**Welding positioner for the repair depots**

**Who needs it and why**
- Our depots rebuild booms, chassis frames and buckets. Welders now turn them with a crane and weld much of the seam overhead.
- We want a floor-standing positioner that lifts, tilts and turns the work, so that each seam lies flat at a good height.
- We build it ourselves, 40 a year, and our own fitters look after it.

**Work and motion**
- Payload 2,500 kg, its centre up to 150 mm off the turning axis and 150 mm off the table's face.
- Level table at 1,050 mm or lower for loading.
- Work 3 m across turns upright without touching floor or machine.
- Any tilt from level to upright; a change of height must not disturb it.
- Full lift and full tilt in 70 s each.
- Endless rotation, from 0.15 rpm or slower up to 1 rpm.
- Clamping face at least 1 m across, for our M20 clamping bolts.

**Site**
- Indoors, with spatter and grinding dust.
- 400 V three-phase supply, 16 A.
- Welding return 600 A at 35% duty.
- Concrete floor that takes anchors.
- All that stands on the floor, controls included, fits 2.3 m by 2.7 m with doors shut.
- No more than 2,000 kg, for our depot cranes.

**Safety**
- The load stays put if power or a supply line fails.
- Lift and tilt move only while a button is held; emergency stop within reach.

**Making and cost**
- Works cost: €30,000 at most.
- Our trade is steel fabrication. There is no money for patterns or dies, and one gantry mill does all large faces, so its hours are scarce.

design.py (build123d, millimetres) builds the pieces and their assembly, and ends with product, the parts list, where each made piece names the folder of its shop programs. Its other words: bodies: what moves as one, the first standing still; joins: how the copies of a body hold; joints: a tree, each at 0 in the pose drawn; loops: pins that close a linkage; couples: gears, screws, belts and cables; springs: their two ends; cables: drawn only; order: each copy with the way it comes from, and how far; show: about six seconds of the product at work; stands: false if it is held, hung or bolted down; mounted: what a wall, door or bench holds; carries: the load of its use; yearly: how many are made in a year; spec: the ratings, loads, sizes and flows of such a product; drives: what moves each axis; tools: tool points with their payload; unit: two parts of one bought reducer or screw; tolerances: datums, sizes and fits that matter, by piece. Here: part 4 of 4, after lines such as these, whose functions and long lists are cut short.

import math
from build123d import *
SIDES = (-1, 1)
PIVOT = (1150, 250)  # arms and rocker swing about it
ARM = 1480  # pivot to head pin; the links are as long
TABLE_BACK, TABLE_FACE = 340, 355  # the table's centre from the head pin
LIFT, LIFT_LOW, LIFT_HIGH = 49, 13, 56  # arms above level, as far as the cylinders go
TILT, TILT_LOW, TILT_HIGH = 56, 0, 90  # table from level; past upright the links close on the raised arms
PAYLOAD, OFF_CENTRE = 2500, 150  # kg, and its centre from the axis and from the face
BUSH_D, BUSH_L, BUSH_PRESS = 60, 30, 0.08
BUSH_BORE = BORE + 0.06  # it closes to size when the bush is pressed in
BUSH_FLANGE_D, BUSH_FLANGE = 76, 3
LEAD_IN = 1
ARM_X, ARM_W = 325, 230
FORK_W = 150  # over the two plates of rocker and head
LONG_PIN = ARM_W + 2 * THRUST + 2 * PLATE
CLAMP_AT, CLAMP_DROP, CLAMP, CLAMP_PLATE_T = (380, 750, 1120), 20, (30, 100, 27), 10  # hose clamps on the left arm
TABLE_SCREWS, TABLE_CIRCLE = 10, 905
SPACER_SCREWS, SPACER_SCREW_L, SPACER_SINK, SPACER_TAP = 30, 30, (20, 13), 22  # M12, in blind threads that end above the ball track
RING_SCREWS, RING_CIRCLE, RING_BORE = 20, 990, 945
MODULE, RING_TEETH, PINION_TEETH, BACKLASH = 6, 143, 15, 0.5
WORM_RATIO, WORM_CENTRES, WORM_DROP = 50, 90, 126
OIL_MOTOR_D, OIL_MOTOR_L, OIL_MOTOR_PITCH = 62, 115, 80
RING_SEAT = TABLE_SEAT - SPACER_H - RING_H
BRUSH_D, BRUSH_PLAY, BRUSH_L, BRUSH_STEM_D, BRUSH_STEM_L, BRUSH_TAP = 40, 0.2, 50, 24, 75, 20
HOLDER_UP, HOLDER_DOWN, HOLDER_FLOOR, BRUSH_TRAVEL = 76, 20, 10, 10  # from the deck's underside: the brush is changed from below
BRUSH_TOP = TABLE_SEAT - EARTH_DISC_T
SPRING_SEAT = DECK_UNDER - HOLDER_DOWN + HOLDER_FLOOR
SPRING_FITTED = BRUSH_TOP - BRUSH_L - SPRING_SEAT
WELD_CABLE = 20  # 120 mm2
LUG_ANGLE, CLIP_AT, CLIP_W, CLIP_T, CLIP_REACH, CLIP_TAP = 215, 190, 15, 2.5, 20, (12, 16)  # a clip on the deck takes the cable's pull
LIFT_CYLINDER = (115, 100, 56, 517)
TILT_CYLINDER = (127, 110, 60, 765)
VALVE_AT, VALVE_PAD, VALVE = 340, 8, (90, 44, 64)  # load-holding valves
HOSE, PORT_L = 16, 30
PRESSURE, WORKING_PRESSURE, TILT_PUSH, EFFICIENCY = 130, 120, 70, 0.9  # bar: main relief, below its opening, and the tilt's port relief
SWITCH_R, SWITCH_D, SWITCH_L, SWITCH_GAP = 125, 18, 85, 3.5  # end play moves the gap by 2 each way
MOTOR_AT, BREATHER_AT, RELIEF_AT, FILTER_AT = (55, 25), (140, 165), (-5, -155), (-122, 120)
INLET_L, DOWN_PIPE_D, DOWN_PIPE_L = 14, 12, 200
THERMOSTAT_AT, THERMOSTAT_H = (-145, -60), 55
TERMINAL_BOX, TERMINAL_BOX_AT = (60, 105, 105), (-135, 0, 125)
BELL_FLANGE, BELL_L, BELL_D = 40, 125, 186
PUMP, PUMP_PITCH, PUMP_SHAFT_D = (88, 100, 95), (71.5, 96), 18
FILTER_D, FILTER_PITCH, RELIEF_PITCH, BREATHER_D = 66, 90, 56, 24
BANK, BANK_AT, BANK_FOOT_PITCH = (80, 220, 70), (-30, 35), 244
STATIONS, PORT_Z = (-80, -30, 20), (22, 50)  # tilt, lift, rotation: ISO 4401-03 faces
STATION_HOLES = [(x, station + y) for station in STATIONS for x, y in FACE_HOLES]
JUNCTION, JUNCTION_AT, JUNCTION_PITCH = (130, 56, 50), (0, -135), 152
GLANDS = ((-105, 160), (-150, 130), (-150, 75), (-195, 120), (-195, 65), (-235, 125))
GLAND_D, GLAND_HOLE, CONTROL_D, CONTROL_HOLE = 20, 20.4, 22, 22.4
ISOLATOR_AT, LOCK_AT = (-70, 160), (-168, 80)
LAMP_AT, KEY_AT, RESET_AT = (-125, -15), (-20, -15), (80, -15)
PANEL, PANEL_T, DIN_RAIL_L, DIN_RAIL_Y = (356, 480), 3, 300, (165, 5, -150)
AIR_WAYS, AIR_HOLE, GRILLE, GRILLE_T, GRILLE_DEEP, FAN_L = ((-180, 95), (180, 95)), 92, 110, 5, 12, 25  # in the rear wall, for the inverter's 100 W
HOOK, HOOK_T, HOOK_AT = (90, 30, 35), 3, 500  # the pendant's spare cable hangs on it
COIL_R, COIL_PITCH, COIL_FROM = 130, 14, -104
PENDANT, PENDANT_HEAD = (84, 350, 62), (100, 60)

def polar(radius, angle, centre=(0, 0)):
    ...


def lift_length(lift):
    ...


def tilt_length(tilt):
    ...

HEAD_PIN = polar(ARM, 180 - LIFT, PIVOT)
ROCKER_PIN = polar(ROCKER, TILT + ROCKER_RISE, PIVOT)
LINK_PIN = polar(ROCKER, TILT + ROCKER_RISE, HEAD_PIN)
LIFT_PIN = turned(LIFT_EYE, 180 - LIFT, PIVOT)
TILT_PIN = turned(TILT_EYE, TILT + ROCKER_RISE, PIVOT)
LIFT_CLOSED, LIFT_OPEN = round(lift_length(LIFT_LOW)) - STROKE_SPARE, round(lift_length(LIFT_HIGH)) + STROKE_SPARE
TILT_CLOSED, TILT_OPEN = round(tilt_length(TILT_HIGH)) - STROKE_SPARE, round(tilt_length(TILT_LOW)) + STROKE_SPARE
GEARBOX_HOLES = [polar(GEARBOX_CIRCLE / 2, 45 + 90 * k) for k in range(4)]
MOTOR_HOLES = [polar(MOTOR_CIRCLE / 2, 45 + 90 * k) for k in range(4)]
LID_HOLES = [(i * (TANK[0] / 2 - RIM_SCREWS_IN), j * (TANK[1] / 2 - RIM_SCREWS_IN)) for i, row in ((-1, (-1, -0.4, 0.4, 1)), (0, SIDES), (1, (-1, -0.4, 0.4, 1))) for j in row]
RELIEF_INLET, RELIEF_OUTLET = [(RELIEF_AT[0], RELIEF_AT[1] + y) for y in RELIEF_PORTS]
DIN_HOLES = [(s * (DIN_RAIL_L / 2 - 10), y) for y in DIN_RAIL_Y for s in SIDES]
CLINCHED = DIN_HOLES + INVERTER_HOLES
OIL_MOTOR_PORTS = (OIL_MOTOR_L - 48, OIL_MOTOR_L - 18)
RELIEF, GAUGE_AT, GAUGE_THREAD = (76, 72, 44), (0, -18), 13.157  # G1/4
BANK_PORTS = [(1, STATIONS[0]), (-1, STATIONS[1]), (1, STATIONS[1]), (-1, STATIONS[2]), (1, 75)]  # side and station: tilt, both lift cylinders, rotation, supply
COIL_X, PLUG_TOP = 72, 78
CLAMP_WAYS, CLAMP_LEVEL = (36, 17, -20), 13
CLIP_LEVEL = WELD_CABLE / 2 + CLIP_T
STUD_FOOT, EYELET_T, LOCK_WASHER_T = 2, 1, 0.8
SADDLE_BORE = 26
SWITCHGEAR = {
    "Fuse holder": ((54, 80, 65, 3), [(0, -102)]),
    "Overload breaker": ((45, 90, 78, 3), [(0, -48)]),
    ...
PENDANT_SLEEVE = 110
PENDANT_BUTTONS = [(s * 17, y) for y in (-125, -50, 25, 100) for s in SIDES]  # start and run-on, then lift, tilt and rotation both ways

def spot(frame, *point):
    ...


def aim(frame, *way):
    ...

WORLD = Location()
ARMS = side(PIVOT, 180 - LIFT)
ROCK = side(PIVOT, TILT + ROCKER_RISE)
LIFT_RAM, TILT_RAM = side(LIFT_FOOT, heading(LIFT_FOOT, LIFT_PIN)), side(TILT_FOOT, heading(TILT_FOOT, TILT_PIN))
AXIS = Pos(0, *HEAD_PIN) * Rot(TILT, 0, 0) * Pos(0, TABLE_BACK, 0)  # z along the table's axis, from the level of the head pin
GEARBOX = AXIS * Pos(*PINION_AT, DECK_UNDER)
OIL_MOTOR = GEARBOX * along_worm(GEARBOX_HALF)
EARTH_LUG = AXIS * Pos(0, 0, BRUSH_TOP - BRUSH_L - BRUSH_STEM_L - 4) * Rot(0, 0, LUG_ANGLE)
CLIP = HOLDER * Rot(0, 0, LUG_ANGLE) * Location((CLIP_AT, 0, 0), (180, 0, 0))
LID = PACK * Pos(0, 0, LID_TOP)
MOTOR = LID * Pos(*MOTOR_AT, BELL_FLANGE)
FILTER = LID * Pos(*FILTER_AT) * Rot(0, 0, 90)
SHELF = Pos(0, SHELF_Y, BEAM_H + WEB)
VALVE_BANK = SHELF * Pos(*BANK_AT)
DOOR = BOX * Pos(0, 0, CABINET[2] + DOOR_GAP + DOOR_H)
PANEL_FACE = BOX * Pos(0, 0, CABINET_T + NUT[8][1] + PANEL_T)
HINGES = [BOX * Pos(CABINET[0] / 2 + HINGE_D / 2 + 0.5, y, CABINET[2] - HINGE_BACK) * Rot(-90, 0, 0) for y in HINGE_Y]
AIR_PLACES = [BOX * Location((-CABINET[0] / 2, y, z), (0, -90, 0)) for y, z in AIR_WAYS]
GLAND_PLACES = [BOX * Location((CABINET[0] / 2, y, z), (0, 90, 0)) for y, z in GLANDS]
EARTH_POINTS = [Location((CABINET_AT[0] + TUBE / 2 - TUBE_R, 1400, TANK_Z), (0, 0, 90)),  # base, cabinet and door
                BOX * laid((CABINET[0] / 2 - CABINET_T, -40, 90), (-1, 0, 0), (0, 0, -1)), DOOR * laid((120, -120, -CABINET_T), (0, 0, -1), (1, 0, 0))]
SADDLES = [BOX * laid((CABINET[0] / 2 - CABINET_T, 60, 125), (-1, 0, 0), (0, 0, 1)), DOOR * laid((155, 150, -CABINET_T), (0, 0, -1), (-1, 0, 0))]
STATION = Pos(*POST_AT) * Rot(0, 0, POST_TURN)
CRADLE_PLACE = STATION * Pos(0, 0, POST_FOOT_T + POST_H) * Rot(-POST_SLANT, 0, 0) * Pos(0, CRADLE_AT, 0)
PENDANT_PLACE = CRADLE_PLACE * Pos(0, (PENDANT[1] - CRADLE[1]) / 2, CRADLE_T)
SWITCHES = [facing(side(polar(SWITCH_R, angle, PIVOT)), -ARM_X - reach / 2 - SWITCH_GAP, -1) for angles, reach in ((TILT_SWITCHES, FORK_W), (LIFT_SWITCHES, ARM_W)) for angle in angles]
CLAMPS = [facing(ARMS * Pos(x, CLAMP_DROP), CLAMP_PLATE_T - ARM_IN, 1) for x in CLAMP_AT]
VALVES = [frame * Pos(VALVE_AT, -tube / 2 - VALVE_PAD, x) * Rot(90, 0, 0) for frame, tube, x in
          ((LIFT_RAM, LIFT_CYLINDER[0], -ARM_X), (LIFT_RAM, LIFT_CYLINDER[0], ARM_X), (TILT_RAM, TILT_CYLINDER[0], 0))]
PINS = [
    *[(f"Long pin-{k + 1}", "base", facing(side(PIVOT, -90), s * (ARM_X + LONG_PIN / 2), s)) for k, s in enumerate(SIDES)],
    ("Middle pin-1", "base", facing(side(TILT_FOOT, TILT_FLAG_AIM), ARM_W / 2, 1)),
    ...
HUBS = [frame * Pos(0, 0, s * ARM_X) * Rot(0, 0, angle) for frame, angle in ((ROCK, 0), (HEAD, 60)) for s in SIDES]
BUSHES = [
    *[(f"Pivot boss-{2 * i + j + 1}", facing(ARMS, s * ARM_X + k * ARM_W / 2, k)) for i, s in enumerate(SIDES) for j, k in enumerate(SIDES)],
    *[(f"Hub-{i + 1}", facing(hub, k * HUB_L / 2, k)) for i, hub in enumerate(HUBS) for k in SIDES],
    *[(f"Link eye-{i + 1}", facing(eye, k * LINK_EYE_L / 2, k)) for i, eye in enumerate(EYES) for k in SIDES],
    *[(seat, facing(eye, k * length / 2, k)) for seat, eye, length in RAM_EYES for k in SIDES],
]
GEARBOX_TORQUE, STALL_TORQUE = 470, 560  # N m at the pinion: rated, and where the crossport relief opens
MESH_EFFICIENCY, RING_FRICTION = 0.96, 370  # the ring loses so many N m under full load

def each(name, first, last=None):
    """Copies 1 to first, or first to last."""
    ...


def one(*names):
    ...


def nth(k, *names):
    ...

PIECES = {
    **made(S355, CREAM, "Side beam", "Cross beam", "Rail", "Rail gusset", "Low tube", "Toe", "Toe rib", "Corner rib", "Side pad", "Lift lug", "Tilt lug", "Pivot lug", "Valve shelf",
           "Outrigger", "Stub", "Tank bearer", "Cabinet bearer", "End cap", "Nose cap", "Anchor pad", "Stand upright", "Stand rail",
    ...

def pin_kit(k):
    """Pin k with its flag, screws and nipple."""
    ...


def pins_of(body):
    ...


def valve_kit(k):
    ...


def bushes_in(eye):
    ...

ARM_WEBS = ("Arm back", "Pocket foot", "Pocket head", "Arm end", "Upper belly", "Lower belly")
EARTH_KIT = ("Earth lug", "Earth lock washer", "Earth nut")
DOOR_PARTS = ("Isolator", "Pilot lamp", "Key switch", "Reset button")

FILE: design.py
BODIES = {
    "base": each("Cross beam", 3),
    "arms": [*[copy for name in ("Outer arm plate", "Inner arm plate", *ARM_WEBS) for copy in each(name, 2)], "Arm tie-1", *each("Pivot boss", 4), *each("Pin boss", 8),
             *each("Pocket doubler", 4), *each("Bush", 4), *each("Clamp plate", 3), *each("Hose clamp", 3), *each("Clamp screw", 3), *pins_of("arms")],
    "rocker": [*each("Rocker plate", 4), *each("Rocker web", 2), "Torque tube-1", *each("Tilt ear", 2), *each("Hub", 2), *each("Bush", 5, 8), *each("Grease nipple", 17, 18), *pins_of("rocker")],
    "links": [*each("Link tube", 2), *each("Link cheek", 8), *each("Link eye", 4), *each("Bush", 13, 20), "Link cover-1", *each("Cover screw", 6)],
    "head": [*one("Deck", "Gearbox case", "Gearbox cap", "Oil motor", "Slewing ring outer", "Brush holder", "Brush spring", "Pinion guard", "Guard lip", "Grease plug", "Cable clip", "Clip screw"),
             *each("Head plate", 4), *each("Head rib", 2), *each("Hub", 3, 4), *each("Bush", 9, 12), *each("Grease nipple", 19, 20), *each("Gearbox bolt", 4),
             *each("Oil motor screw", 2), *each("Ring screw", RING_SCREWS), *each("Holder washer", 3), *each("Holder screw", 3), *pins_of("head")],
    "table": [*one("Table", "Slewing ring gear", "Slewing ring seal", "Earth disc", "Table spacer"), *each("Disc screw", 4), *each("Spacer screw", SPACER_SCREWS), *each("Table screw", TABLE_SCREWS)],
    "brush": one("Earth brush", "Cable lug", "Lug lock washer", "Lug bolt"),
    "pinion": one("Pinion", "Pinion cap", "Pinion bolt", "Worm wheel"),
    "worm": one("Worm", "Oil motor shaft"),
    "left barrel": ["Lift barrel-1", *valve_kit(1), *bushes_in("Lift barrel-1")],
    "left rod": [*nth(1, "Lift rod", "Lift rod eye"), *bushes_in("Lift rod eye-1")],
    "right barrel": ["Lift barrel-2", *valve_kit(2), *bushes_in("Lift barrel-2")],
    "right rod": [*nth(2, "Lift rod", "Lift rod eye"), *bushes_in("Lift rod eye-2")],
    "tilt barrel": ["Tilt barrel-1", *valve_kit(3), *bushes_in("Tilt barrel-1")],
    "tilt rod": [*one("Tilt rod", "Tilt rod eye"), *bushes_in("Tilt rod eye-1")],
    "pump shaft": one("Motor shaft", "Coupling", "Pump shaft"),
    "door": [*one("Cabinet door", *DOOR_PARTS, "Isolator knob", "Lock housing", "Door seal"), *each("Panel nut", 5), *each("Hinge socket", 2), *nth(3, "Earth stud", *EARTH_KIT), "Loom saddle-2"],
    "lock": one("Lock spindle", "Lock tongue", "Lock screw"),
}


def welds(first, *others):
    """MAG fillet welds; TIG on the cabinet's sheet."""
    return [[first, other, "weld"] for other in others]


def side_welds(i):
    """On the left (1) or right (2) side of the machine."""
    a, b = 2 * i - 1, 2 * i
    outer, inner = (a, b) if i == 1 else (b, a)
    return [
        *welds(f"Side beam-{i}", *each("Cross beam", 3), *nth(i, "Low tube", "Toe", "Toe rib", "Corner rib", "Side pad"), f"Pivot lug-{outer}"),
        *welds(f"Rail-{i}", *each("Cross beam", 2), *nth(i, "Low tube", "Tilt lug"), "Valve shelf-1"), *welds(f"Rail gusset-{i}", f"Rail-{i}", "Cross beam-2"),
        *welds(f"Toe-{i}", "Cross beam-1", f"Toe rib-{i}"),
        *welds("Cross beam-1", *each("Lift lug", a, b)), *welds(f"Low tube-{i}", *each("Lift lug", a, b)),
        *welds(f"Pivot lug-{inner}", *each("Cross beam", 2, 3)),
        *welds(f"Tank bearer-{i}", "Outrigger-1", f"End cap-{i + 1}", f"Anchor pad-{i}"),
        *welds(f"Stand upright-{i}", "Cabinet bearer-1", "Stand rail-1"),
        *welds(f"Outer arm plate-{i}", f"Pivot boss-{outer}", f"Pin boss-{outer}", f"Pin boss-{outer + 4}", f"Pocket doubler-{outer}", *nth(i, "Arm back", "Upper belly", "Lower belly")),
        *welds(f"Inner arm plate-{i}", f"Pivot boss-{inner}", f"Pin boss-{inner}", f"Pin boss-{inner + 4}", f"Pocket doubler-{inner}", *nth(i, *ARM_WEBS), "Arm tie-1"),
        *welds(f"Hub-{i}", *each("Rocker plate", a, b)), *welds(f"Rocker web-{i}", *each("Rocker plate", a, b)),
        *welds("Torque tube-1", f"Rocker plate-{inner}", f"Tilt ear-{i}"),
        *welds(f"Link tube-{i}", *each("Link cheek", 4 * i - 3, 4 * i)),
        *[join for k in (a, b) for join in welds(f"Link eye-{k}", *each("Link cheek", 2 * k - 1, 2 * k))],
        *welds(f"Hub-{i + 2}", *each("Head plate", a, b)), *welds("Deck-1", *each("Head plate", a, b), f"Head rib-{i}"), *welds(f"Head plate-{inner}", *each("Head rib", 2)),
        *[join for k in (a, b) for join in welds(f"Guard post-{k}", *each("Guard rail", a, b))],
        *welds(f"Mesh-{i}", *each("Guard rail", a, b), *each("Guard post", a, b)),
        *welds(f"Guard rail-{a}", *each("Guard foot", a, b)),
        *[join for k, post in zip((a, b), (b, a) if i == 1 else (a, b)) for join in welds(f"Guard gusset-{k}", f"Guard foot-{k}", f"Guard post-{post}")],
        *welds("Cabinet shell-1", *nth(i, "Cabinet end", "Cabinet lip", "Hinge pin")), *welds(f"Cabinet end-{i}", f"Cabinet lip-{i}"), *welds("Cabinet door-1", f"Hinge socket-{i}"),
    ]


SNAPPED = [(f"{name}-{k}", row) for name, (_, places) in SWITCHGEAR.items() for k, (row, _) in enumerate(places, 1)]
JOINS = [
    *side_welds(1), *side_welds(2),
    *welds("Outrigger-1", "Side beam-2", "End cap-1"), *welds("Stub-1", "Side beam-1", "Nose cap-1"), *welds("Cabinet bearer-1", "Stub-1", "Nose cap-2", "Anchor pad-3"),
    *welds("Inner arm plate-1", *each("Clamp plate", 3)),
    *welds("Deck-1", "Pinion guard-1"),  # short stitches on the inside, once the deck is milled
    *welds("Tank front-1", *one("Tank floor", "Tank back", "Tank rim")), *welds("Tank back-1", *one("Tank floor", "Tank rim", "Drain socket")),
    *[[f"Earth stud-{k}", seat, "weld"] for k, seat in enumerate(one("Cabinet bearer", "Cabinet shell", "Cabinet door"), 1)],  # stud welds
    *welds("Post-1", *one("Post foot", "Cradle", "Cable hook")),
    *[join for rod in (*each("Lift rod", 2), "Tilt rod-1") for join in welds(rod, rod.replace("rod", "rod eye"))],  # by the cylinders' maker
    *[[f"Bush-{k}", seat, "press"] for k, (seat, _) in enumerate(BUSHES, 1)],
    *[[copy, f"DIN rail-{row + 1}", "snap"] for copy, row in SNAPPED],
    *[[copy, "Mounting panel-1", "press"] for copy in each("Rail nut", len(CLINCHED))],
    ["Slewing ring seal-1", "Slewing ring gear-1", "press"], ["Guard lip-1", "Pinion guard-1", "glue"],
    ["Loom saddle-1", "Cabinet shell-1", "glue"], ["Loom saddle-2", "Cabinet door-1", "glue"], ["Door seal-1", "Cabinet door-1", "glue"],
    *[[copy, "Cabinet shell-1", "snap"] for copy in one("Filter fan", "Air filter")],
    ["Pendant case-1", "Cradle-1", "rests"],
]

X, Y, Z = (1, 0, 0), (0, 1, 0), (0, 0, 1)
LEFT, FRONT, BELOW = (-1, 0, 0), (0, -1, 0), (0, 0, -1)
TABLE_AXIS, UNDER_HEAD = aim(AXIS, *Z), aim(AXIS, *BELOW)
ARM_BACK, ARM_BELLY = aim(ARMS, *FRONT), aim(ARMS, *Y)


def hinge(name, on, moves, at, axis=X, **more):
    return {"name": name, "type": "hinge", "on": on, "moves": moves, "at": list(at), "axis": list(axis), **more}


def ram(name, frame, x, length, ends):
    """A cylinder's barrel on its pin, and its rod in the barrel."""
    return [hinge(f"{name} foot", "base", f"{name} barrel", spot(frame, 0, 0, x)),
            {"name": f"{name} stroke", "type": "slide", "on": f"{name} barrel", "moves": f"{name} rod", "at": spot(frame, length / 2, 0, x), "axis": aim(frame, *X),
             "range": [round(end - length, 1) for end in ends]}]

JOINTS = [
    hinge("lift", "base", "arms", (0, *PIVOT), LEFT, range=[LIFT_LOW - LIFT, LIFT_HIGH - LIFT]),
    hinge("tilt", "base", "rocker", (0, *PIVOT), range=[TILT_LOW - TILT, TILT_HIGH - TILT]),
    hinge("head pin", "arms", "head", (0, *HEAD_PIN)),
    hinge("link pin", "rocker", "links", (0, *ROCKER_PIN)),
    hinge("rotation", "head", "table", spot(AXIS, 0, 0, RING_SEAT), TABLE_AXIS),
    {"name": "brush", "type": "slide", "on": "head", "moves": "brush", "at": spot(AXIS, 0, 0, BRUSH_TOP - BRUSH_L), "axis": TABLE_AXIS, "range": [-BRUSH_TRAVEL, 0]},
    hinge("pinion", "head", "pinion", spot(GEARBOX, 0, 0, 0), TABLE_AXIS),
    hinge("worm", "head", "worm", spot(OIL_MOTOR, 0, 0, 0), aim(OIL_MOTOR, *Z)),
    *ram("left", LIFT_RAM, -ARM_X, lift_length(LIFT), (LIFT_CLOSED, LIFT_OPEN)),
    *ram("right", LIFT_RAM, ARM_X, lift_length(LIFT), (LIFT_CLOSED, LIFT_OPEN)),
    *ram("tilt", TILT_RAM, 0, tilt_length(TILT), (TILT_CLOSED, TILT_OPEN)),
    hinge("pump", "base", "pump shaft", spot(MOTOR, 0, 0, 0), Z),
    hinge("door", "base", "door", spot(HINGES[0], 0, 0, 0), Z, range=[0, 135], after={"lock": 90}, holds_by="hand"),
    hinge("lock", "door", "lock", spot(DOOR, *LOCK_AT, 0), LEFT, range=[0, 90], holds_by=one("Lock housing", "Lock spindle")),
]


def put(way, travel, *copies):
    return {"put": list(copies), "from": list(way), "travel": travel}


def led(path, *copies):
    return {"put": list(copies), "path": [list(move) for move in path]}


def group(name, first, *steps):
    return {"group": name, "steps": [{"put": first}, *steps]}


def both(step):
    """A step on the left and on the right: step(i, outwards, outer, inner), with the numbers of that side's outer and inner plate."""
    return [*step(1, LEFT, 1, 2), *step(2, X, 4, 3)]


def back(way):
    return [-v for v in way]


def pressed(first, last):
    return [put(aim(BUSHES[k - 1][1], *Z), 60, f"Bush-{k}") for k in range(first, last + 1)]


def pinned(k, path=None):
    pin, flag, *screws, nipple = pin_kit(k)
    way = aim(PINS[k - 1][2], *Z)
    return [led(path, pin) if path else put(way, LONG_PIN + 20, pin), put(way, 30, flag), put(way, 40, *screws, nipple)]


def earth_point(k):
    return [put(aim(EARTH_POINTS[k - 1], *Z), 30, copy) for copy in nth(k, "Earth stud", *EARTH_KIT)]


def arm_side(plate, k, inwards):
    return group(plate, [plate], put(inwards, 50, f"Pivot boss-{k}", f"Pin boss-{k}", f"Pin boss-{k + 4}"), put(inwards, 50, f"Pocket doubler-{k}"))


BASE_ORDER = [
    {"put": each("Cross beam", 3)}, put(Z, 200, *each("Rail", 2)), put(Z, 30, *each("Rail gusset", 2)),
    *both(lambda i, out, *_: [put(out, 400, f"Low tube-{i}"), put(out, 100, f"Side beam-{i}"), put(FRONT, 250, f"Toe-{i}"), put(Z, 200, f"Toe rib-{i}"),
                              put(out, 60, *nth(i, "Side pad", "Corner rib"))]),
    put(Z, 200, *each("Lift lug", 4), *each("Tilt lug", 2), *each("Pivot lug", 4), "Valve shelf-1"),
    put(X, 100, "Outrigger-1"), put(LEFT, 100, "Stub-1"), put(Y, 100, *each("Tank bearer", 2), "Cabinet bearer-1"),
    put(X, 30, "End cap-1"), put(Y, 30, *each("End cap", 2, 3)), put(Z, 100, *each("Nose cap", 2)), put(Y, 150, *each("Anchor pad", 3)),
    put(Z, 100, *each("Stand upright", 2)), put(Z, 50, "Stand rail-1"), *earth_point(1),
]
ARM_ORDER = [
    *both(lambda i, out, outer, inner: [arm_side(f"Inner arm plate-{i}", inner, out), arm_side(f"Outer arm plate-{i}", outer, back(out))]),
    group("arms", ["Arm tie-1"],
          *both(lambda i, out, *_: [put(out, 100, f"@Inner arm plate-{i}"), put(out, 250, f"Arm back-{i}"), put(out, 250, *nth(i, *ARM_WEBS[1:4])),
                                    put(out, 250, *nth(i, *ARM_WEBS[4:])), put(out, 100, f"@Outer arm plate-{i}")]),
          put(X, 30, *each("Clamp plate", 3)), *pressed(1, 4), put(X, 60, *each("Hose clamp", 3)), put(X, 60, *each("Clamp screw", 3))),
    group("rocker", ["Torque tube-1"],
          *both(lambda i, out, outer, inner: [put(out, 300, f"Tilt ear-{i}"), put(out, 100, f"Rocker plate-{inner}"), put(out, 150, *nth(i, "Hub", "Rocker web")),
                                              put(out, 100, f"Rocker plate-{outer}")]),
          *pressed(5, 8), put(aim(HUBS[0], *X), 400, *each("Grease nipple", 17, 18))),
    *[group(f"link {i}", [f"Link tube-{i}"], put(LEFT, 50, f"Link cheek-{4 * i - 3}", f"Link cheek-{4 * i - 1}"), put(X, 150, *each("Link eye", 2 * i - 1, 2 * i)),
            put(X, 50, f"Link cheek-{4 * i - 2}", f"Link cheek-{4 * i}"), *pressed(9 + 4 * i, 12 + 4 * i)) for i in (1, 2)],
]
HEAD_ORDER = [
    group("gearmotor", one("Gearbox case", "Gearbox cap", "Worm wheel", "Worm"),
          put(aim(OIL_MOTOR, *Z), 60, *one("Oil motor", "Oil motor shaft")), put(aim(OIL_MOTOR, *Z), 130, *each("Oil motor screw", 2)),
          *[put(TABLE_AXIS, 100, copy) for copy in one("Pinion", "Pinion cap", "Pinion bolt")]),
    group("rotary earth", ["Brush holder-1"], *[put(TABLE_AXIS, 180, copy) for copy in one("Brush spring", "Earth brush")],
          *[put(UNDER_HEAD, 60, copy) for copy in one("Cable lug", "Lug lock washer", "Lug bolt")]),
    group("head", ["Deck-1"], put(UNDER_HEAD, 100, *each("Head rib", 2)),
          *both(lambda i, out, outer, inner: [put(out, 300, f"Head plate-{inner}"), put(out, 300, f"Hub-{i + 2}"), put(out, 200, f"Head plate-{outer}")]),
          put(TABLE_AXIS, 100, "Pinion guard-1"), *pressed(9, 12), put(aim(HUBS[2], *X), 40, *each("Grease nipple", 19, 20)),
          put(TABLE_AXIS, 100, *one("Slewing ring outer", "Slewing ring seal", "Slewing ring gear")), put(TABLE_AXIS, 80, *each("Ring screw", RING_SCREWS)),
          put(TABLE_AXIS, 100, "Guard lip-1"), put(UNDER_HEAD, 60, "Grease plug-1"), put(UNDER_HEAD, 400, "@gearmotor"),
          *[led([aim(AXIS, 0, 0, -33), (math.copysign(110, x), 0, 0), aim(AXIS, 0, 0, -350)], f"Gearbox bolt-{k}") for k, (x, _) in enumerate(GEARBOX_HOLES, 1)],
          put(UNDER_HEAD, 400, "@rotary earth"), *[put(UNDER_HEAD, 80, *each(name, 3)) for name in ("Holder washer", "Holder screw")],
          *[put(UNDER_HEAD, 60, copy) for copy in one("Cable clip", "Clip screw")],
          put(TABLE_AXIS, 60, "Table spacer-1"), put(TABLE_AXIS, 60, *each("Spacer screw", SPACER_SCREWS))),
    group("table", ["Table-1"], put(UNDER_HEAD, 40, "Earth disc-1"), put(UNDER_HEAD, 50, *each("Disc screw", 4))),
]
RAM_ORDER = [group(f"cylinder {k}", parts, *pressed(17 + 4 * k, 20 + 4 * k), put(aim(VALVES[k - 1], *Z), 60, valve_kit(k)[0]), put(aim(VALVES[k - 1], *Z), 80, *valve_kit(k)[1:]))
             for k, parts in enumerate([*[nth(i, "Lift barrel", "Lift rod", "Lift rod eye") for i in (1, 2)], one("Tilt barrel", "Tilt rod", "Tilt rod eye")], 1)]
PACK_ORDER = [
    group("tank", ["Tank floor-1"], *[put(Z, 300, copy) for copy in one("Tank front", "Tank back", "Tank rim")], put(Y, 60, *one("Drain socket", "Sight glass")),
          put(Y, 60, "Drain plug-1"), led([(0, -70, 0), (0, 0, 150)], "Sight glass nut-1")),
    group("pump unit", ["Bell housing-1"], put(BELOW, 80, *one("Gear pump", "Pump shaft")), put(BELOW, 120, *each("Pump screw", 4)), put(Z, 120, "Coupling-1"),
          put(Z, 100, *one("Motor housing", "Motor cowl", "Motor shaft"))),
    group("lid", ["Tank lid-1"], put(Z, 250, *one("Relief block", "Return filter", "Breather", "Oil thermostat")), put(Z, 100, *each("Relief screw", 2), *each("Filter screw", 2)),
          put(BELOW, 350, *each("Motor bolt", 4)), put(Z, 420, "@pump unit"),
          *[led([(0, 0, 20), (x, y, 0)], f"Motor nut-{k}") for k, (x, y) in enumerate(MOTOR_HOLES, 1)],
          put(Z, 450, "Pressure gauge-1")),
]
CABINET_ORDER = [
    group("cabinet", ["Cabinet shell-1"], put(BELOW, 30, "Cabinet end-1"), put(Z, 30, "Cabinet end-2"), put(LEFT, 30, *each("Cabinet lip", 2)), put(FRONT, 30, *each("Hinge pin", 2)),
          *earth_point(2), put(Y, 30, "Loom saddle-1"), put(FRONT, 40, *each("Cable gland", len(GLANDS))), put(Y, 30, *each("Gland nut", len(GLANDS))),
          put(FRONT, 30, "Shell screw-1"), put(Y, 30, "Shell nut-1")),
    group("panel", ["Mounting panel-1"], put(X, 30, *each("Rail nut", len(CLINCHED))), put(LEFT, 30, *each("DIN rail", len(DIN_RAIL_Y))),
          put(LEFT, 30, *each("Rail screw", len(DIN_HOLES))), put(LEFT, 40, *[copy for copy, _ in SNAPPED]), put(LEFT, 160, *each("Inverter screw", 2))),
    group("door", ["Cabinet door-1"], put(FRONT, 30, *each("Hinge socket", 2)), *earth_point(3), put(X, 40, "Loom saddle-2", "Door seal-1"),
          put(LEFT, 90, *one("Isolator", "Isolator knob")), put(LEFT, 70, *one(*DOOR_PARTS[1:])),
          put(LEFT, 70, *one("Lock housing", "Lock spindle")), put(X, 90, *each("Panel nut", 5)), put(X, 90, "Lock tongue-1"), put(X, 90, "Lock screw-1")),
    group("switches", each("Limit switch", 4), put(LEFT, 100, *each("Switch nut", 5, 8)), put(LEFT, 100, "Switch bracket-1"), put(LEFT, 100, *each("Switch nut", 4))),
]
GUARD_ORDER = [
    *both(lambda i, out, *_: [group(f"guard {i}", [f"Guard rail-{2 * i - 1}"], put(Z, 100, *each("Guard post", 2 * i - 1, 2 * i)), put(Z, 100, f"Guard rail-{2 * i}"),
                                    put(out, 50, f"Mesh-{i}"), put(BELOW, 30, *each("Guard foot", 2 * i - 1, 2 * i)), put(back(out), 100, *each("Guard gusset", 2 * i - 1, 2 * i)))]),
    group("signed guard", ["@guard 2"], put(X, 50, "Sign plate-1"), put(LEFT, 150, *each("Sign strip", 2)), put(X, 30, *each("Sign screw", 4))),
    group("post", ["Post foot-1"], put(Z, 50, "Post-1"), put(Z, 80, "Cradle-1"), put(aim(STATION, *LEFT), 50, "Cable hook-1")),
]
ORDER = [
    *BASE_ORDER, *ARM_ORDER, *HEAD_ORDER, *RAM_ORDER, *PACK_ORDER, *CABINET_ORDER, *GUARD_ORDER,
    put(Z, 200, "Manifold-1"), put(Z, 100, *each("Solenoid valve", 3), "Flow knob-1", "Junction box-1"), put(Z, 100, *each("Station screw", len(STATION_HOLES))),
    put(Z, 150, *each("Shelf screw", 4)),
    put(Z, 300, "@cylinder 1"), put(Z, 300, "@cylinder 2"),
    *[step for k, s in zip((8, 9), SIDES) for step in pinned(k, [(-s * ARM_X, 0, 0), (0, 0, 400)])],
    put(Z, 300, "@cylinder 3"), *pinned(3),
    put(ARM_BACK, 500, "@arms"), put(aim(ROCK, *X), 500, "@rocker"), *[step for k in (1, 2, 4, 5) for step in pinned(k)],
    put(X, 30, "Grease nipple-15"), put(LEFT, 30, "Grease nipple-16"), *pinned(10, [(FORK_W + 5, 0, 0), (0, 200, 400)]),
    put(LEFT, 150, "@switches"), put(LEFT, 100, *each("Bracket screw", 2)),
    put(aim(ARMS, *X), 400, "@head"), *pinned(6), *pinned(7),
    put(ARM_BACK, 500, "@link 1"), put(ARM_BACK, 500, "@link 2"), *[step for k in range(11, 15) for step in pinned(k)],
    put(TABLE_AXIS, 100, "@table"), put(TABLE_AXIS, 100, *each("Table screw", TABLE_SCREWS)),
    put(ARM_BACK, 200, "Link cover-1"), put(ARM_BACK, 30, *each("Cover screw", 6)),
    put(LEFT, 200, "@guard 1"), put(X, 200, "@signed guard"), put(Z, 650, *each("Guard screw", 8)),
    put(Z, 400, "@tank"), put(Z, 300, *each("Tank screw", 3)), put(Z, 50, "Tank gasket-1", *each("Lid washer", len(LID_HOLES))),
    put(Z, 400, "@lid"), put(Z, 450, *each("Lid screw", len(LID_HOLES))),
    put(LEFT, 100, "@cabinet"), put(X, 80, *each("Cabinet bolt", 4)), put(LEFT, 250, *each("Cabinet nut", 4)), put(LEFT, 250, "@panel"), put(LEFT, 250, *each("Cabinet nut", 5, 8)),
    put(Y, 60, *one("Filter fan", "Air filter")), led([(0, 0, 22), (0, -15, 0), (-200, 0, 0)], "@door"),
    put(Z, 50, "@post"), put(aim(CRADLE_PLACE, *Z), 100, *one("Pendant case", "Pendant face", "Speed knob", "Emergency stop button"), *each("Pendant button", len(PENDANT_BUTTONS))),
]


def at(body, frame, point, way=None):
    """A point of a cable, and the way that it runs there."""
    return [body, spot(frame, *point), *([aim(frame, *way)] if way else [])]


def by(*points):
    return [at("base", WORLD, point) for point in points]


def on_post(*points):
    return [at("base", STATION, point) for point in points]


# The pendant's spare cable, in turns that hang on the hook
SPARE_COIL = [(COIL_FROM + COIL_PITCH * k / 8, *polar(COIL_R, 45 * k, (0, HOOK_AT + HOOK_T + 9 - COIL_R))) for k in range(1, 39)]


def hose(*through):
    return {"d": HOSE, "finish": "black rubber", "through": list(through)}


def cable(d, *through, finish="#b9b6ab plastic"):
    return {"d": d, "finish": finish, "through": list(through)}


def valve_port(body, k, y):
    """Out of a holding valve, and in a bend away from the barrel."""
    x, z = VALVE[0] / 2 + PORT_L, VALVE[1] - 14
    return [at(body, VALVES[k], (x, y, z), X), at(body, VALVES[k], (x + 57, y, z + 23))]


def bank_port(k, z, way):
    s, y = BANK_PORTS[k]
    return at("base", VALVE_BANK, (s * (BANK[0] / 2 + PORT_L), y, z), (s * way, 0, 0))


def up_the_arm(way):
    """Through one way of the three clamps, and on into the loop at the head."""
    return [*[at("arms", clamp, (x, way, CLAMP_LEVEL), X) for clamp in CLAMPS for x in (-CLAMP[0], CLAMP[0])], at("arms", CLAMPS[-1], (140, way, CLAMP_LEVEL + 12))]


def to_oil_motor(k):
    """Across under the gearbox, close to the head pin, and up into port k."""
    z = OIL_MOTOR_PORTS[k]
    return [at("head", AXIS, (-60 - 10 * k, 12 * k - 420, -90 - 18 * k)), at("head", AXIS, (28, -365, -40 - 22 * k)),
            at("head", OIL_MOTOR, (0, 130 + 22 * k, z - 55)), at("head", OIL_MOTOR, (0, OIL_MOTOR_D / 2 - 3 + PORT_L, z), FRONT)]


def gear_port(name, x, way, copy=0, leaving=True):
    """A terminal above (way = 1) or below (way = -1) a unit on the rail."""
    (_, h, d, _), places = SWITCHGEAR[name]
    row, along = places[copy]
    return at("base", PANEL_FACE, (along + x, DIN_RAIL_Y[row] + way * h / 2, 0.45 * d), (0, way if leaving else -way, 0))


def on_panel(*points):
    return [at("base", PANEL_FACE, point) for point in points]


def out_of_cabinet(k, name, x, *way):
    """From under a unit on the rail, across the panel and through gland k."""
    return [gear_port(name, x, -1), *on_panel(*way), at("base", GLAND_PLACES[k], (0, 0, -15), Z), at("base", GLAND_PLACES[k], (0, 0, 30), Z)]


def link(d, start, end, *way):
    return cable(d, gear_port(*start), *on_panel(*way), gear_port(*end, leaving=False), finish="black plastic")


def to_door(x, z, top):
    """Up through both saddles, so that the door only twists the wire, and over at the top."""
    return [*[at(body, saddle, (x, 0, SADDLE_BORE / 2 + 3 + z), Y) for body, saddle in zip(("base", "door"), SADDLES)], at("door", DOOR, (115, top, -20 - z))]


def behind_door(place, depth, aside):
    return at("door", DOOR, (place[0] + CONTROL_D / 2 - 1, place[1] + aside, -depth), LEFT)


def junction(x, z):
    return at("base", SHELF, (JUNCTION_AT[0] + x, JUNCTION_AT[1] + JUNCTION[1] / 2, z), FRONT)


def earthed(body, k):
    return at(body, EARTH_POINTS[k], (22, 0, STUD_FOOT + 2.5), LEFT)


# Hydraulics
#   Strainer -> gear pump -> hose -> relief block, 130 bar -> valve bank -> return throttle -> return filter -> tank, 33 l.
#       The inverter turns the pump only while an axis moves, and only as fast as that axis needs: no oil spills over the relief.
#       The red knob on the bank sets the throttle's back pressure; it is locked at the works.
#   Lift, 8.8 l/min and 108 bar at most, and tilt, 5.6 l/min and 98 bar: solenoid valve -> hose -> holding valve -> steel pipe -> cylinder.
#       From its lowest place the relief lets it lift 1.3 times the payload; a port relief holds the tilt's push to 70 bar, 66 kN.
#       A second holds the lift's rod sides to 50 bar, so that work which is lowered onto the floor can't prise the base off its anchors.
#       Both lie between solenoid valve and hose, so neither can let a load down.
#   Rotation, 1.2 to 10 l/min as the pendant's speed knob is set, with a crossport relief at 100 bar:
#       oil motor -> worm -> pinion -> ring, 0.13 to 1 rpm. At welding speed the pump gives 0.2 kW at most; the tank sheds 0.4.
# Electrics
#   400 V three-phase, 16 A, from the shop's mains: mains cable 5 x 2.5 -> covered mains terminals -> isolator -> fuses 16 A
#       -> overload breaker 10 A -> two contactors in series -> inverter -> screened motor cable 4 x 2.5 -> pump motor 4 kW, 8.3 A.
#       The isolator's two cables are sheathed; the terminal strip, on a rail of its own, carries only 24 V.
#   24 V DC, 5 A, from the power supply behind the fuses: safety relay, contactor coils, pilot lamp, filter fan and pendant.
#   Stop circuit: the pendant's emergency stop has two channels through the terminal strip to the safety relay; that drops both
#       contactors and the coils' 24 V, and the holding valves and the worm keep the load. Key switch and reset button start it again.
#   Valve coils, 6 x 1.25 A, one axis at a time: hold-to-run buttons -> pendant cable 18 x 0.75 -> terminal strip
#       -> relays -> valve cable 12 x 1 -> junction box -> one lead to each plug. The run-on button latches the rotation
#       until any button is pressed.
#   Pump speed: the buttons choose the inverter's fixed speeds for lift and tilt, or the speed knob's 0 to 10 V for the rotation.
#   Limit switches, 2 for the lift and 2 for the tilt: one lead each to the junction box -> switch cable 7 x 0.75
#       -> one relay each, which breaks the coil that drives toward it. The top of the lift uses the break output,
#       the others the make output, so a cut lead stops the move. There are no encoders.
#   Oil thermostat: lead -> junction box -> the switch cable's seventh core -> the inverter's enable input.
#   Terminal strip, 48 ways: pendant 18, valves 12, switches 7, door 6, fan 2, spare 3.
#   Protective earth: 6 mm2 from the mains terminals to a stud each on the cabinet, the door and the base.
#   Weld return, 600 A at 35% duty, 120 mm2: the work's bolts -> bare lands under the slots -> table -> bare seat -> earth disc
#       -> brush -> lug -> clip on the deck -> down the left arm -> to the welding set.
LOW, HIGH = PORT_Z
GREEN = "green plastic"
HOSES = [
    *[hose(*valve_port(body, k, -s * y), *by((s * x, 655, z + 30), (s * (x - 50), 735, z), (s * 165, 772, 148 + port)), bank_port(k + 1, port, -1))
      for k, (body, s) in enumerate((("left barrel", -1), ("right barrel", 1))) for y, x, z, port in ((16, 292, 162, HIGH), (-16, 325, 140, LOW))],
    *[hose(*valve_port("tilt barrel", 2, y), *by((x, 600, z), (x + 25, 690, 148 + port + 30)), bank_port(0, port, -1)) for y, x, z, port in ((16, 105, 310, HIGH), (-16, 105, 275, LOW))],
    *[hose(bank_port(3, port, 1), *by((-190, 850, 152 + port), (-192, 905 - 19 * k, 235 + 10 * k), (-190, 908 - 19 * k, 340)), *up_the_arm(way), *to_oil_motor(k))
      for k, (port, way) in enumerate(zip((HIGH, LOW), CLAMP_WAYS))],
    hose(bank_port(4, HIGH, 1), *by((125, 960, 175), (125, 1100, 150), (125, 1300, 150), (230, 1480, 110), (480, 1520, 180), (605, 1440, 360), (690, 1345, 405)),
         at("base", LID * Pos(*RELIEF_AT), (-RELIEF[0] / 2 - PORT_L, 14, RELIEF[2] / 2), X)),
    hose(bank_port(4, LOW, 1), *by((100, 955, 155), (100, 1100, 150), (100, 1300, 150), (210, 1505, 100), (470, 1570, 160), (570, 1590, 330)),
         at("base", FILTER, (0, FILTER_D / 2 - 3 + PORT_L, 26), FRONT)),
    hose(at("base", MOTOR, (2 - PUMP[0] / 2 - PORT_L, 0, -BELL_L - PUMP[2] / 2), LEFT), at("base", LID, (-90, -30, -165)), at("base", LID, (-60, -135, -175)),
         at("base", LID, (*RELIEF_INLET, -100), Z), at("base", LID, (*RELIEF_INLET, -INLET_L - PORT_L), Z)),
]
WELD_RETURN = cable(WELD_CABLE, *by((-150, 2100, 10), (-150, 1600, 10), (-150, 1300, 153), (-150, 1060, 153), (-152, 930, 175), (-162, 880, 250), (-166, 860, 330), (-182, 866, 410)), *up_the_arm(CLAMP_WAYS[2]),
                    at("head", AXIS, (-180, -130, -35)), at("head", CLIP, (78, 0, 85)), *[at("head", CLIP, (x, 0, CLIP_LEVEL), LEFT) for x in (CLIP_W, -CLIP_W)],
                    at("brush", EARTH_LUG, (54, 0, 2), LEFT), finish="black rubber")
LEADS = [
    cable(12, *out_of_cabinet(0, "Terminal strip", -90, (-45, -225, 75), (20, -180, 130), (110, -115, 148)), *by((-760, 1480, 250), (-790, 1430, 60), (-810, 1250, 6), (-790, 900, 6)),
          *on_post((-105, 450, 30), (-104, 270, 130), (-103, 160, 340), *SPARE_COIL, (-30, 200, 265), (-15, 400, 340), (-3, 490, 480)),
          at("base", PENDANT_PLACE, (0, PENDANT[1] / 2 + PENDANT_SLEEVE, PENDANT[2] / 2), FRONT)),
    cable(13, *out_of_cabinet(5, "Mains terminals", -8, (143, 70, 18), (155, -60, 18), (143, -165, 48)), *by((-715, 1510, 130), (-745, 1560, 30), (-750, 1750, 7), (-740, 2160, 7))),
    cable(11, *out_of_cabinet(3, "Inverter", 30, (-5, -130, 78), (110, -190, 105)), *by((-655, 1500, 170), (-565, 1530, 110), (-475, 1580, 100), (-380, 1650, 25), (0, 1690, 6), (400, 1690, 30), (580, 1700, 330), (700, 1660, 520)),
          at("base", MOTOR * Pos(*TERMINAL_BOX_AT), (-10, TERMINAL_BOX[1] / 2 + 20, 0), FRONT)),
    *[cable(d, *out_of_cabinet(k, "Terminal strip", x, (x + 50, -222, 60 - 8 * k), (135, -172, 170 - 54 * k)), *by((-600, y, z), (-530, y + 10, 125), (-450, y + 20, 95), (-330, y + 30, 10), (way - 120, y + 20, 8), (way, 1400, 60), (way, 1280, 148),
                                          (way, 1000, 153), (way, 900, 154), (way, 740, 154)), junction(way, 8))
      for d, k, x, y, z, way in ((12, 2, 10, 1490, 220, 30), (8, 1, -30, 1465, 235, 18))],
    cable(6, *out_of_cabinet(4, "Mains terminals", 16, (164, 80, 8), (172, -60, 8), (162, -150, 50)), *by((-605, 1520, 180), (-555, 1480, 110)), earthed("base", 0), finish=GREEN),
    *[cable(6, at("base", SHELF, (JUNCTION_AT[0] + s * (55 - 15 * k), JUNCTION_AT[1], JUNCTION[2]), Z), at("base", VALVE_BANK, (s * (COIL_X + 10), STATIONS[0] - 60, BANK[2] + PLUG_TOP + 30)),
            *[at("base", VALVE_BANK, (s * (COIL_X + 30), y - 40, BANK[2] + PLUG_TOP + 20))] * (k > 0), at("base", VALVE_BANK, (s * COIL_X, y, BANK[2] + PLUG_TOP), BELOW), finish="black plastic")
      for k, y in enumerate(STATIONS) for s in SIDES],
    *[cable(5, at("base", place, (0, 0, SWITCH_L), Z), *by((-548 + 3 * k, place.position.Y + 25, place.position.Z - 12), (-512, 1310 + 6 * k, 230), (-480, 1330 + 6 * k, 150), (-425, 1325 + 6 * k, 146), (-330, 1310 + 6 * k, 120), (-200, 1295 + 6 * k, 125), (-100 + 6 * k, 1240, 144),
                                                        (-100 + 6 * k, 980, 150), (-125 + 6 * k, 900, 152), (-125 + 6 * k, 790, 152), (-122 + 6 * k, 720, 158)), junction(-60 + 6 * k, 16), finish="black plastic")
      for k, place in enumerate(SWITCHES)],
    cable(5, at("base", LID, (*THERMOSTAT_AT, THERMOSTAT_H), Z), *by((670, 1425, 450), (615, 1470, 340), (480, 1545, 170), (220, 1492, 105), (70, 1380, 135), (62, 1280, 146), (58, 1000, 151), (52, 900, 152), (46, 740, 152)),
          junction(46, 8), finish="black plastic"),
]
WIRING = [
    cable(8, gear_port("Mains terminals", -16, -1), *on_panel((130, 70, 110)), *to_door(-4.5, 5, 235), behind_door(ISOLATOR_AT, 60, -4)),
    cable(8, gear_port("Fuse holder", 12, -1), *on_panel((-60, 100, 100), (60, 95, 130), (150, 20, 125)), *to_door(4.5, 5, 250), behind_door(ISOLATOR_AT, 60, 4)),
    link(8, ("Fuse holder", 10, 1), ("Overload breaker", 0, 1)), link(8, ("Overload breaker", 0, -1), ("Contactor", 0, -1)),
    link(8, ("Contactor", 0, 1), ("Contactor", 5, 1, 1)), link(8, ("Contactor", 0, -1, 1), ("Inverter", 45, 1), (20, 100, 55)),
    link(4, ("Fuse holder", -15, -1), ("Power supply", 0, 1), (-90, 100, 20), (10, 92, 25)),
    link(4, ("Power supply", 0, -1), ("Safety relay", -7, -1), (48, -74, 51)),
    link(3, ("Safety relay", -7, 1), ("Contactor", 15, -1)), link(3, ("Safety relay", 0, 1), ("Contactor", 17, -1, 1)), link(3, ("Safety relay", 7, 1), ("Relay module", -8, 1), (90, 68, 46)),
    link(8, ("Relay module", -8, -1), ("Terminal strip", 100, 1)), link(6, ("Safety relay", 4, -1), ("Terminal strip", 70, 1)),
    link(6, ("Inverter", -30, -1), ("Terminal strip", -94, 1)), link(4, ("Power supply", -12, -1), ("Terminal strip", 20, 1)),
    cable(4, gear_port("Terminal strip", -115, -1), *on_panel((-135, -215, 30), (-155, -222, 48)), at("base", AIR_PLACES[0], (-41, -41, -GRILLE_DEEP - FAN_L), Z), finish="black plastic"),
    *[cable(4, gear_port("Terminal strip", 112 + 5 * k, 1), *on_panel((150 + 5 * k, -60, 80)), *to_door(6 * k - 6, -6, 200 - 6 * k), at("door", DOOR, (85 + 6 * k, 60, -25)),
            at("door", DOOR, (place[0] + 45, 25 - 8 * k, -35)), behind_door(place, 35, 0)) for k, place in enumerate((LAMP_AT, KEY_AT, RESET_AT))],
    cable(4, gear_port("Mains terminals", 24, -1), *on_panel((178, 90, 20), (195, -5, 30)), earthed("base", 1), finish=GREEN),
    cable(4, gear_port("Mains terminals", 8, -1), *on_panel((160, 70, 70), (178, 25, 100)), *to_door(0, -1.5, 180), at("door", DOOR, (110, 100, -15)), at("door", DOOR, (175, -80, -10)), earthed("door", 2), finish=GREEN),
]
CABLES = [*HOSES, WELD_RETURN, *LEADS, *WIRING]


def torque(area, length, angles, bar):
    """What a cylinder gives at its hinge where its lever is shortest, in N m."""
    lever = min(abs(length(angle + 0.5) - length(angle - 0.5)) for angle in angles) * 180 / math.pi
    return round(EFFICIENCY * bar / 10 * area * lever / 1000, -3)


def table_torque(at_pinion):
    return round(at_pinion * RING_TEETH / PINION_TEETH * MESH_EFFICIENCY - RING_FRICTION, -2)


LOAD_POINT = spot(AXIS, OFF_CENTRE, 0, TABLE_FACE)  # the payload's centre stands OFF_CENTRE above this point
BUSH_SEAT = [(BUSH_D + BUSH_PRESS) / 2, 0, -BUSH_L / 2]
WEIGHT = round(PAYLOAD * 9.81, -2)
LIFT_DRIVE = (2 * math.pi / 4 * LIFT_CYLINDER[1] ** 2, lift_length, (LIFT_LOW, LIFT_HIGH))
TILT_DRIVE = (math.pi / 4 * (TILT_CYLINDER[1] ** 2 - TILT_CYLINDER[2] ** 2), tilt_length, (TILT_LOW, TILT_HIGH))

product = {
    "name": "Three-axis hydraulic welding positioner, 2500 kg",
    "yearly": 40,
    "pieces": PIECES,
    "bodies": BODIES,
    "joins": JOINS,
    "joints": JOINTS,
    "loops": [
        {"between": ["links", "head"], "at": [0, *LINK_PIN], "axis": X},
        {"between": ["left rod", "arms"], "at": [-ARM_X, *LIFT_PIN], "axis": X},
        {"between": ["right rod", "arms"], "at": [ARM_X, *LIFT_PIN], "axis": X},
        {"between": ["tilt rod", "rocker"], "at": [0, *TILT_PIN], "axis": X},
    ],
    "couples": [
        {"follows": "pinion", "drive": "rotation", "ratio": RING_TEETH / PINION_TEETH, "between": one("Pinion", "Slewing ring gear")},
        {"follows": "worm", "drive": "pinion", "ratio": WORM_RATIO, "between": one("Worm", "Worm wheel"), "unit": True},
    ],
    "springs": [{"copy": "Brush spring-1", "from": ["head", spot(AXIS, 0, 0, SPRING_SEAT)], "to": ["brush", spot(AXIS, 0, 0, SPRING_SEAT + SPRING_FITTED)]}],
    # The lift's ratings are those of both cylinders; the brakes are the holding valves and the worm
    "drives": [
        {"joint": "lift", "by": one("Lift barrel", "Lift rod"), "rated": torque(*LIFT_DRIVE, WORKING_PRESSURE), "peak": torque(*LIFT_DRIVE, PRESSURE), "speed": 1, "brake": True},
        {"joint": "tilt", "by": one("Tilt barrel", "Tilt rod"), "rated": torque(*TILT_DRIVE, WORKING_PRESSURE), "peak": torque(*TILT_DRIVE, PRESSURE), "speed": 1.5, "brake": True},
        {"joint": "rotation", "by": one("Oil motor", "Oil motor shaft"), "rated": table_torque(GEARBOX_TORQUE), "peak": table_torque(STALL_TORQUE), "speed": 6, "brake": True},
    ],
    "tools": [{"on": "Table-1", "at": LOAD_POINT, "payload_kg": PAYLOAD}],
    # In an H7 boss a bush keeps 0.03 to 0.08 of interference
    "tolerances": {"Bush": {"general": "ISO 2768-mK", "datums": [[(BUSH_D + BUSH_FLANGE_D) / 4, 0, 0], BUSH_SEAT],
                            "features": [{"at": BUSH_SEAT, "size": "h6"}, *[{"at": [BUSH_BORE / 2, 0, z], "size": "H7"} for z in (-LEAD_IN, 2 * LEAD_IN - BUSH_L)]]}},
    "cables": CABLES,
    "order": ORDER,
    "show": [
        {"move": {"lift": LIFT_LOW - LIFT, "tilt": TILT_LOW - TILT}, "seconds": 1.5},
        {"move": {"lift": LIFT_HIGH - LIFT, "tilt": TILT_LOW - TILT}, "seconds": 1.2},
        {"move": {"lift": LIFT_HIGH - LIFT, "tilt": TILT_HIGH - TILT, "rotation": 90}, "seconds": 1.5},
        {"move": {"rotation": 270}, "seconds": 1.3, "steady": True},
        {"move": {"lift": 0, "tilt": 0, "rotation": 360}, "seconds": 1},
    ],
    "carries": [{"on": ["Table-1"], "newtons": WEIGHT}],
    # Five floor anchors keep the loaded machine from tipping; the control post stands free, but is listed with the base
    "stands": False,
    "mounted": [*each("Toe", 2), *each("Anchor pad", 3)],
    "spec": {
        "grams": 1650000,
        "volts": 400, "watts": 4000,
        "loads": [{"on": "Table-1", "newtons": WEIGHT, "way": BELOW, "at": LOAD_POINT}],
        "work": [{"drive": "lift", "by": "fluid", "out": "lift", "travel": LIFT_HIGH - LIFT_LOW, "newtons": WEIGHT * ARM, "rated": 1000 * torque(*LIFT_DRIVE, WORKING_PRESSURE)},
                 {"drive": "tilt", "by": "fluid", "out": "tilt", "travel": TILT_HIGH - TILT_LOW, "newtons": WEIGHT * (TABLE_FACE + OFF_CENTRE), "rated": 1000 * torque(*TILT_DRIVE, WORKING_PRESSURE)}],
        "flows": [{"of": "hydraulic oil", "bar": 0, "in": spot(LID, *BREATHER_AT, 0), "out": spot(MOTOR, 45, 0, -BELL_L - PUMP[2] - 60), "bore": 12}],
    },
}
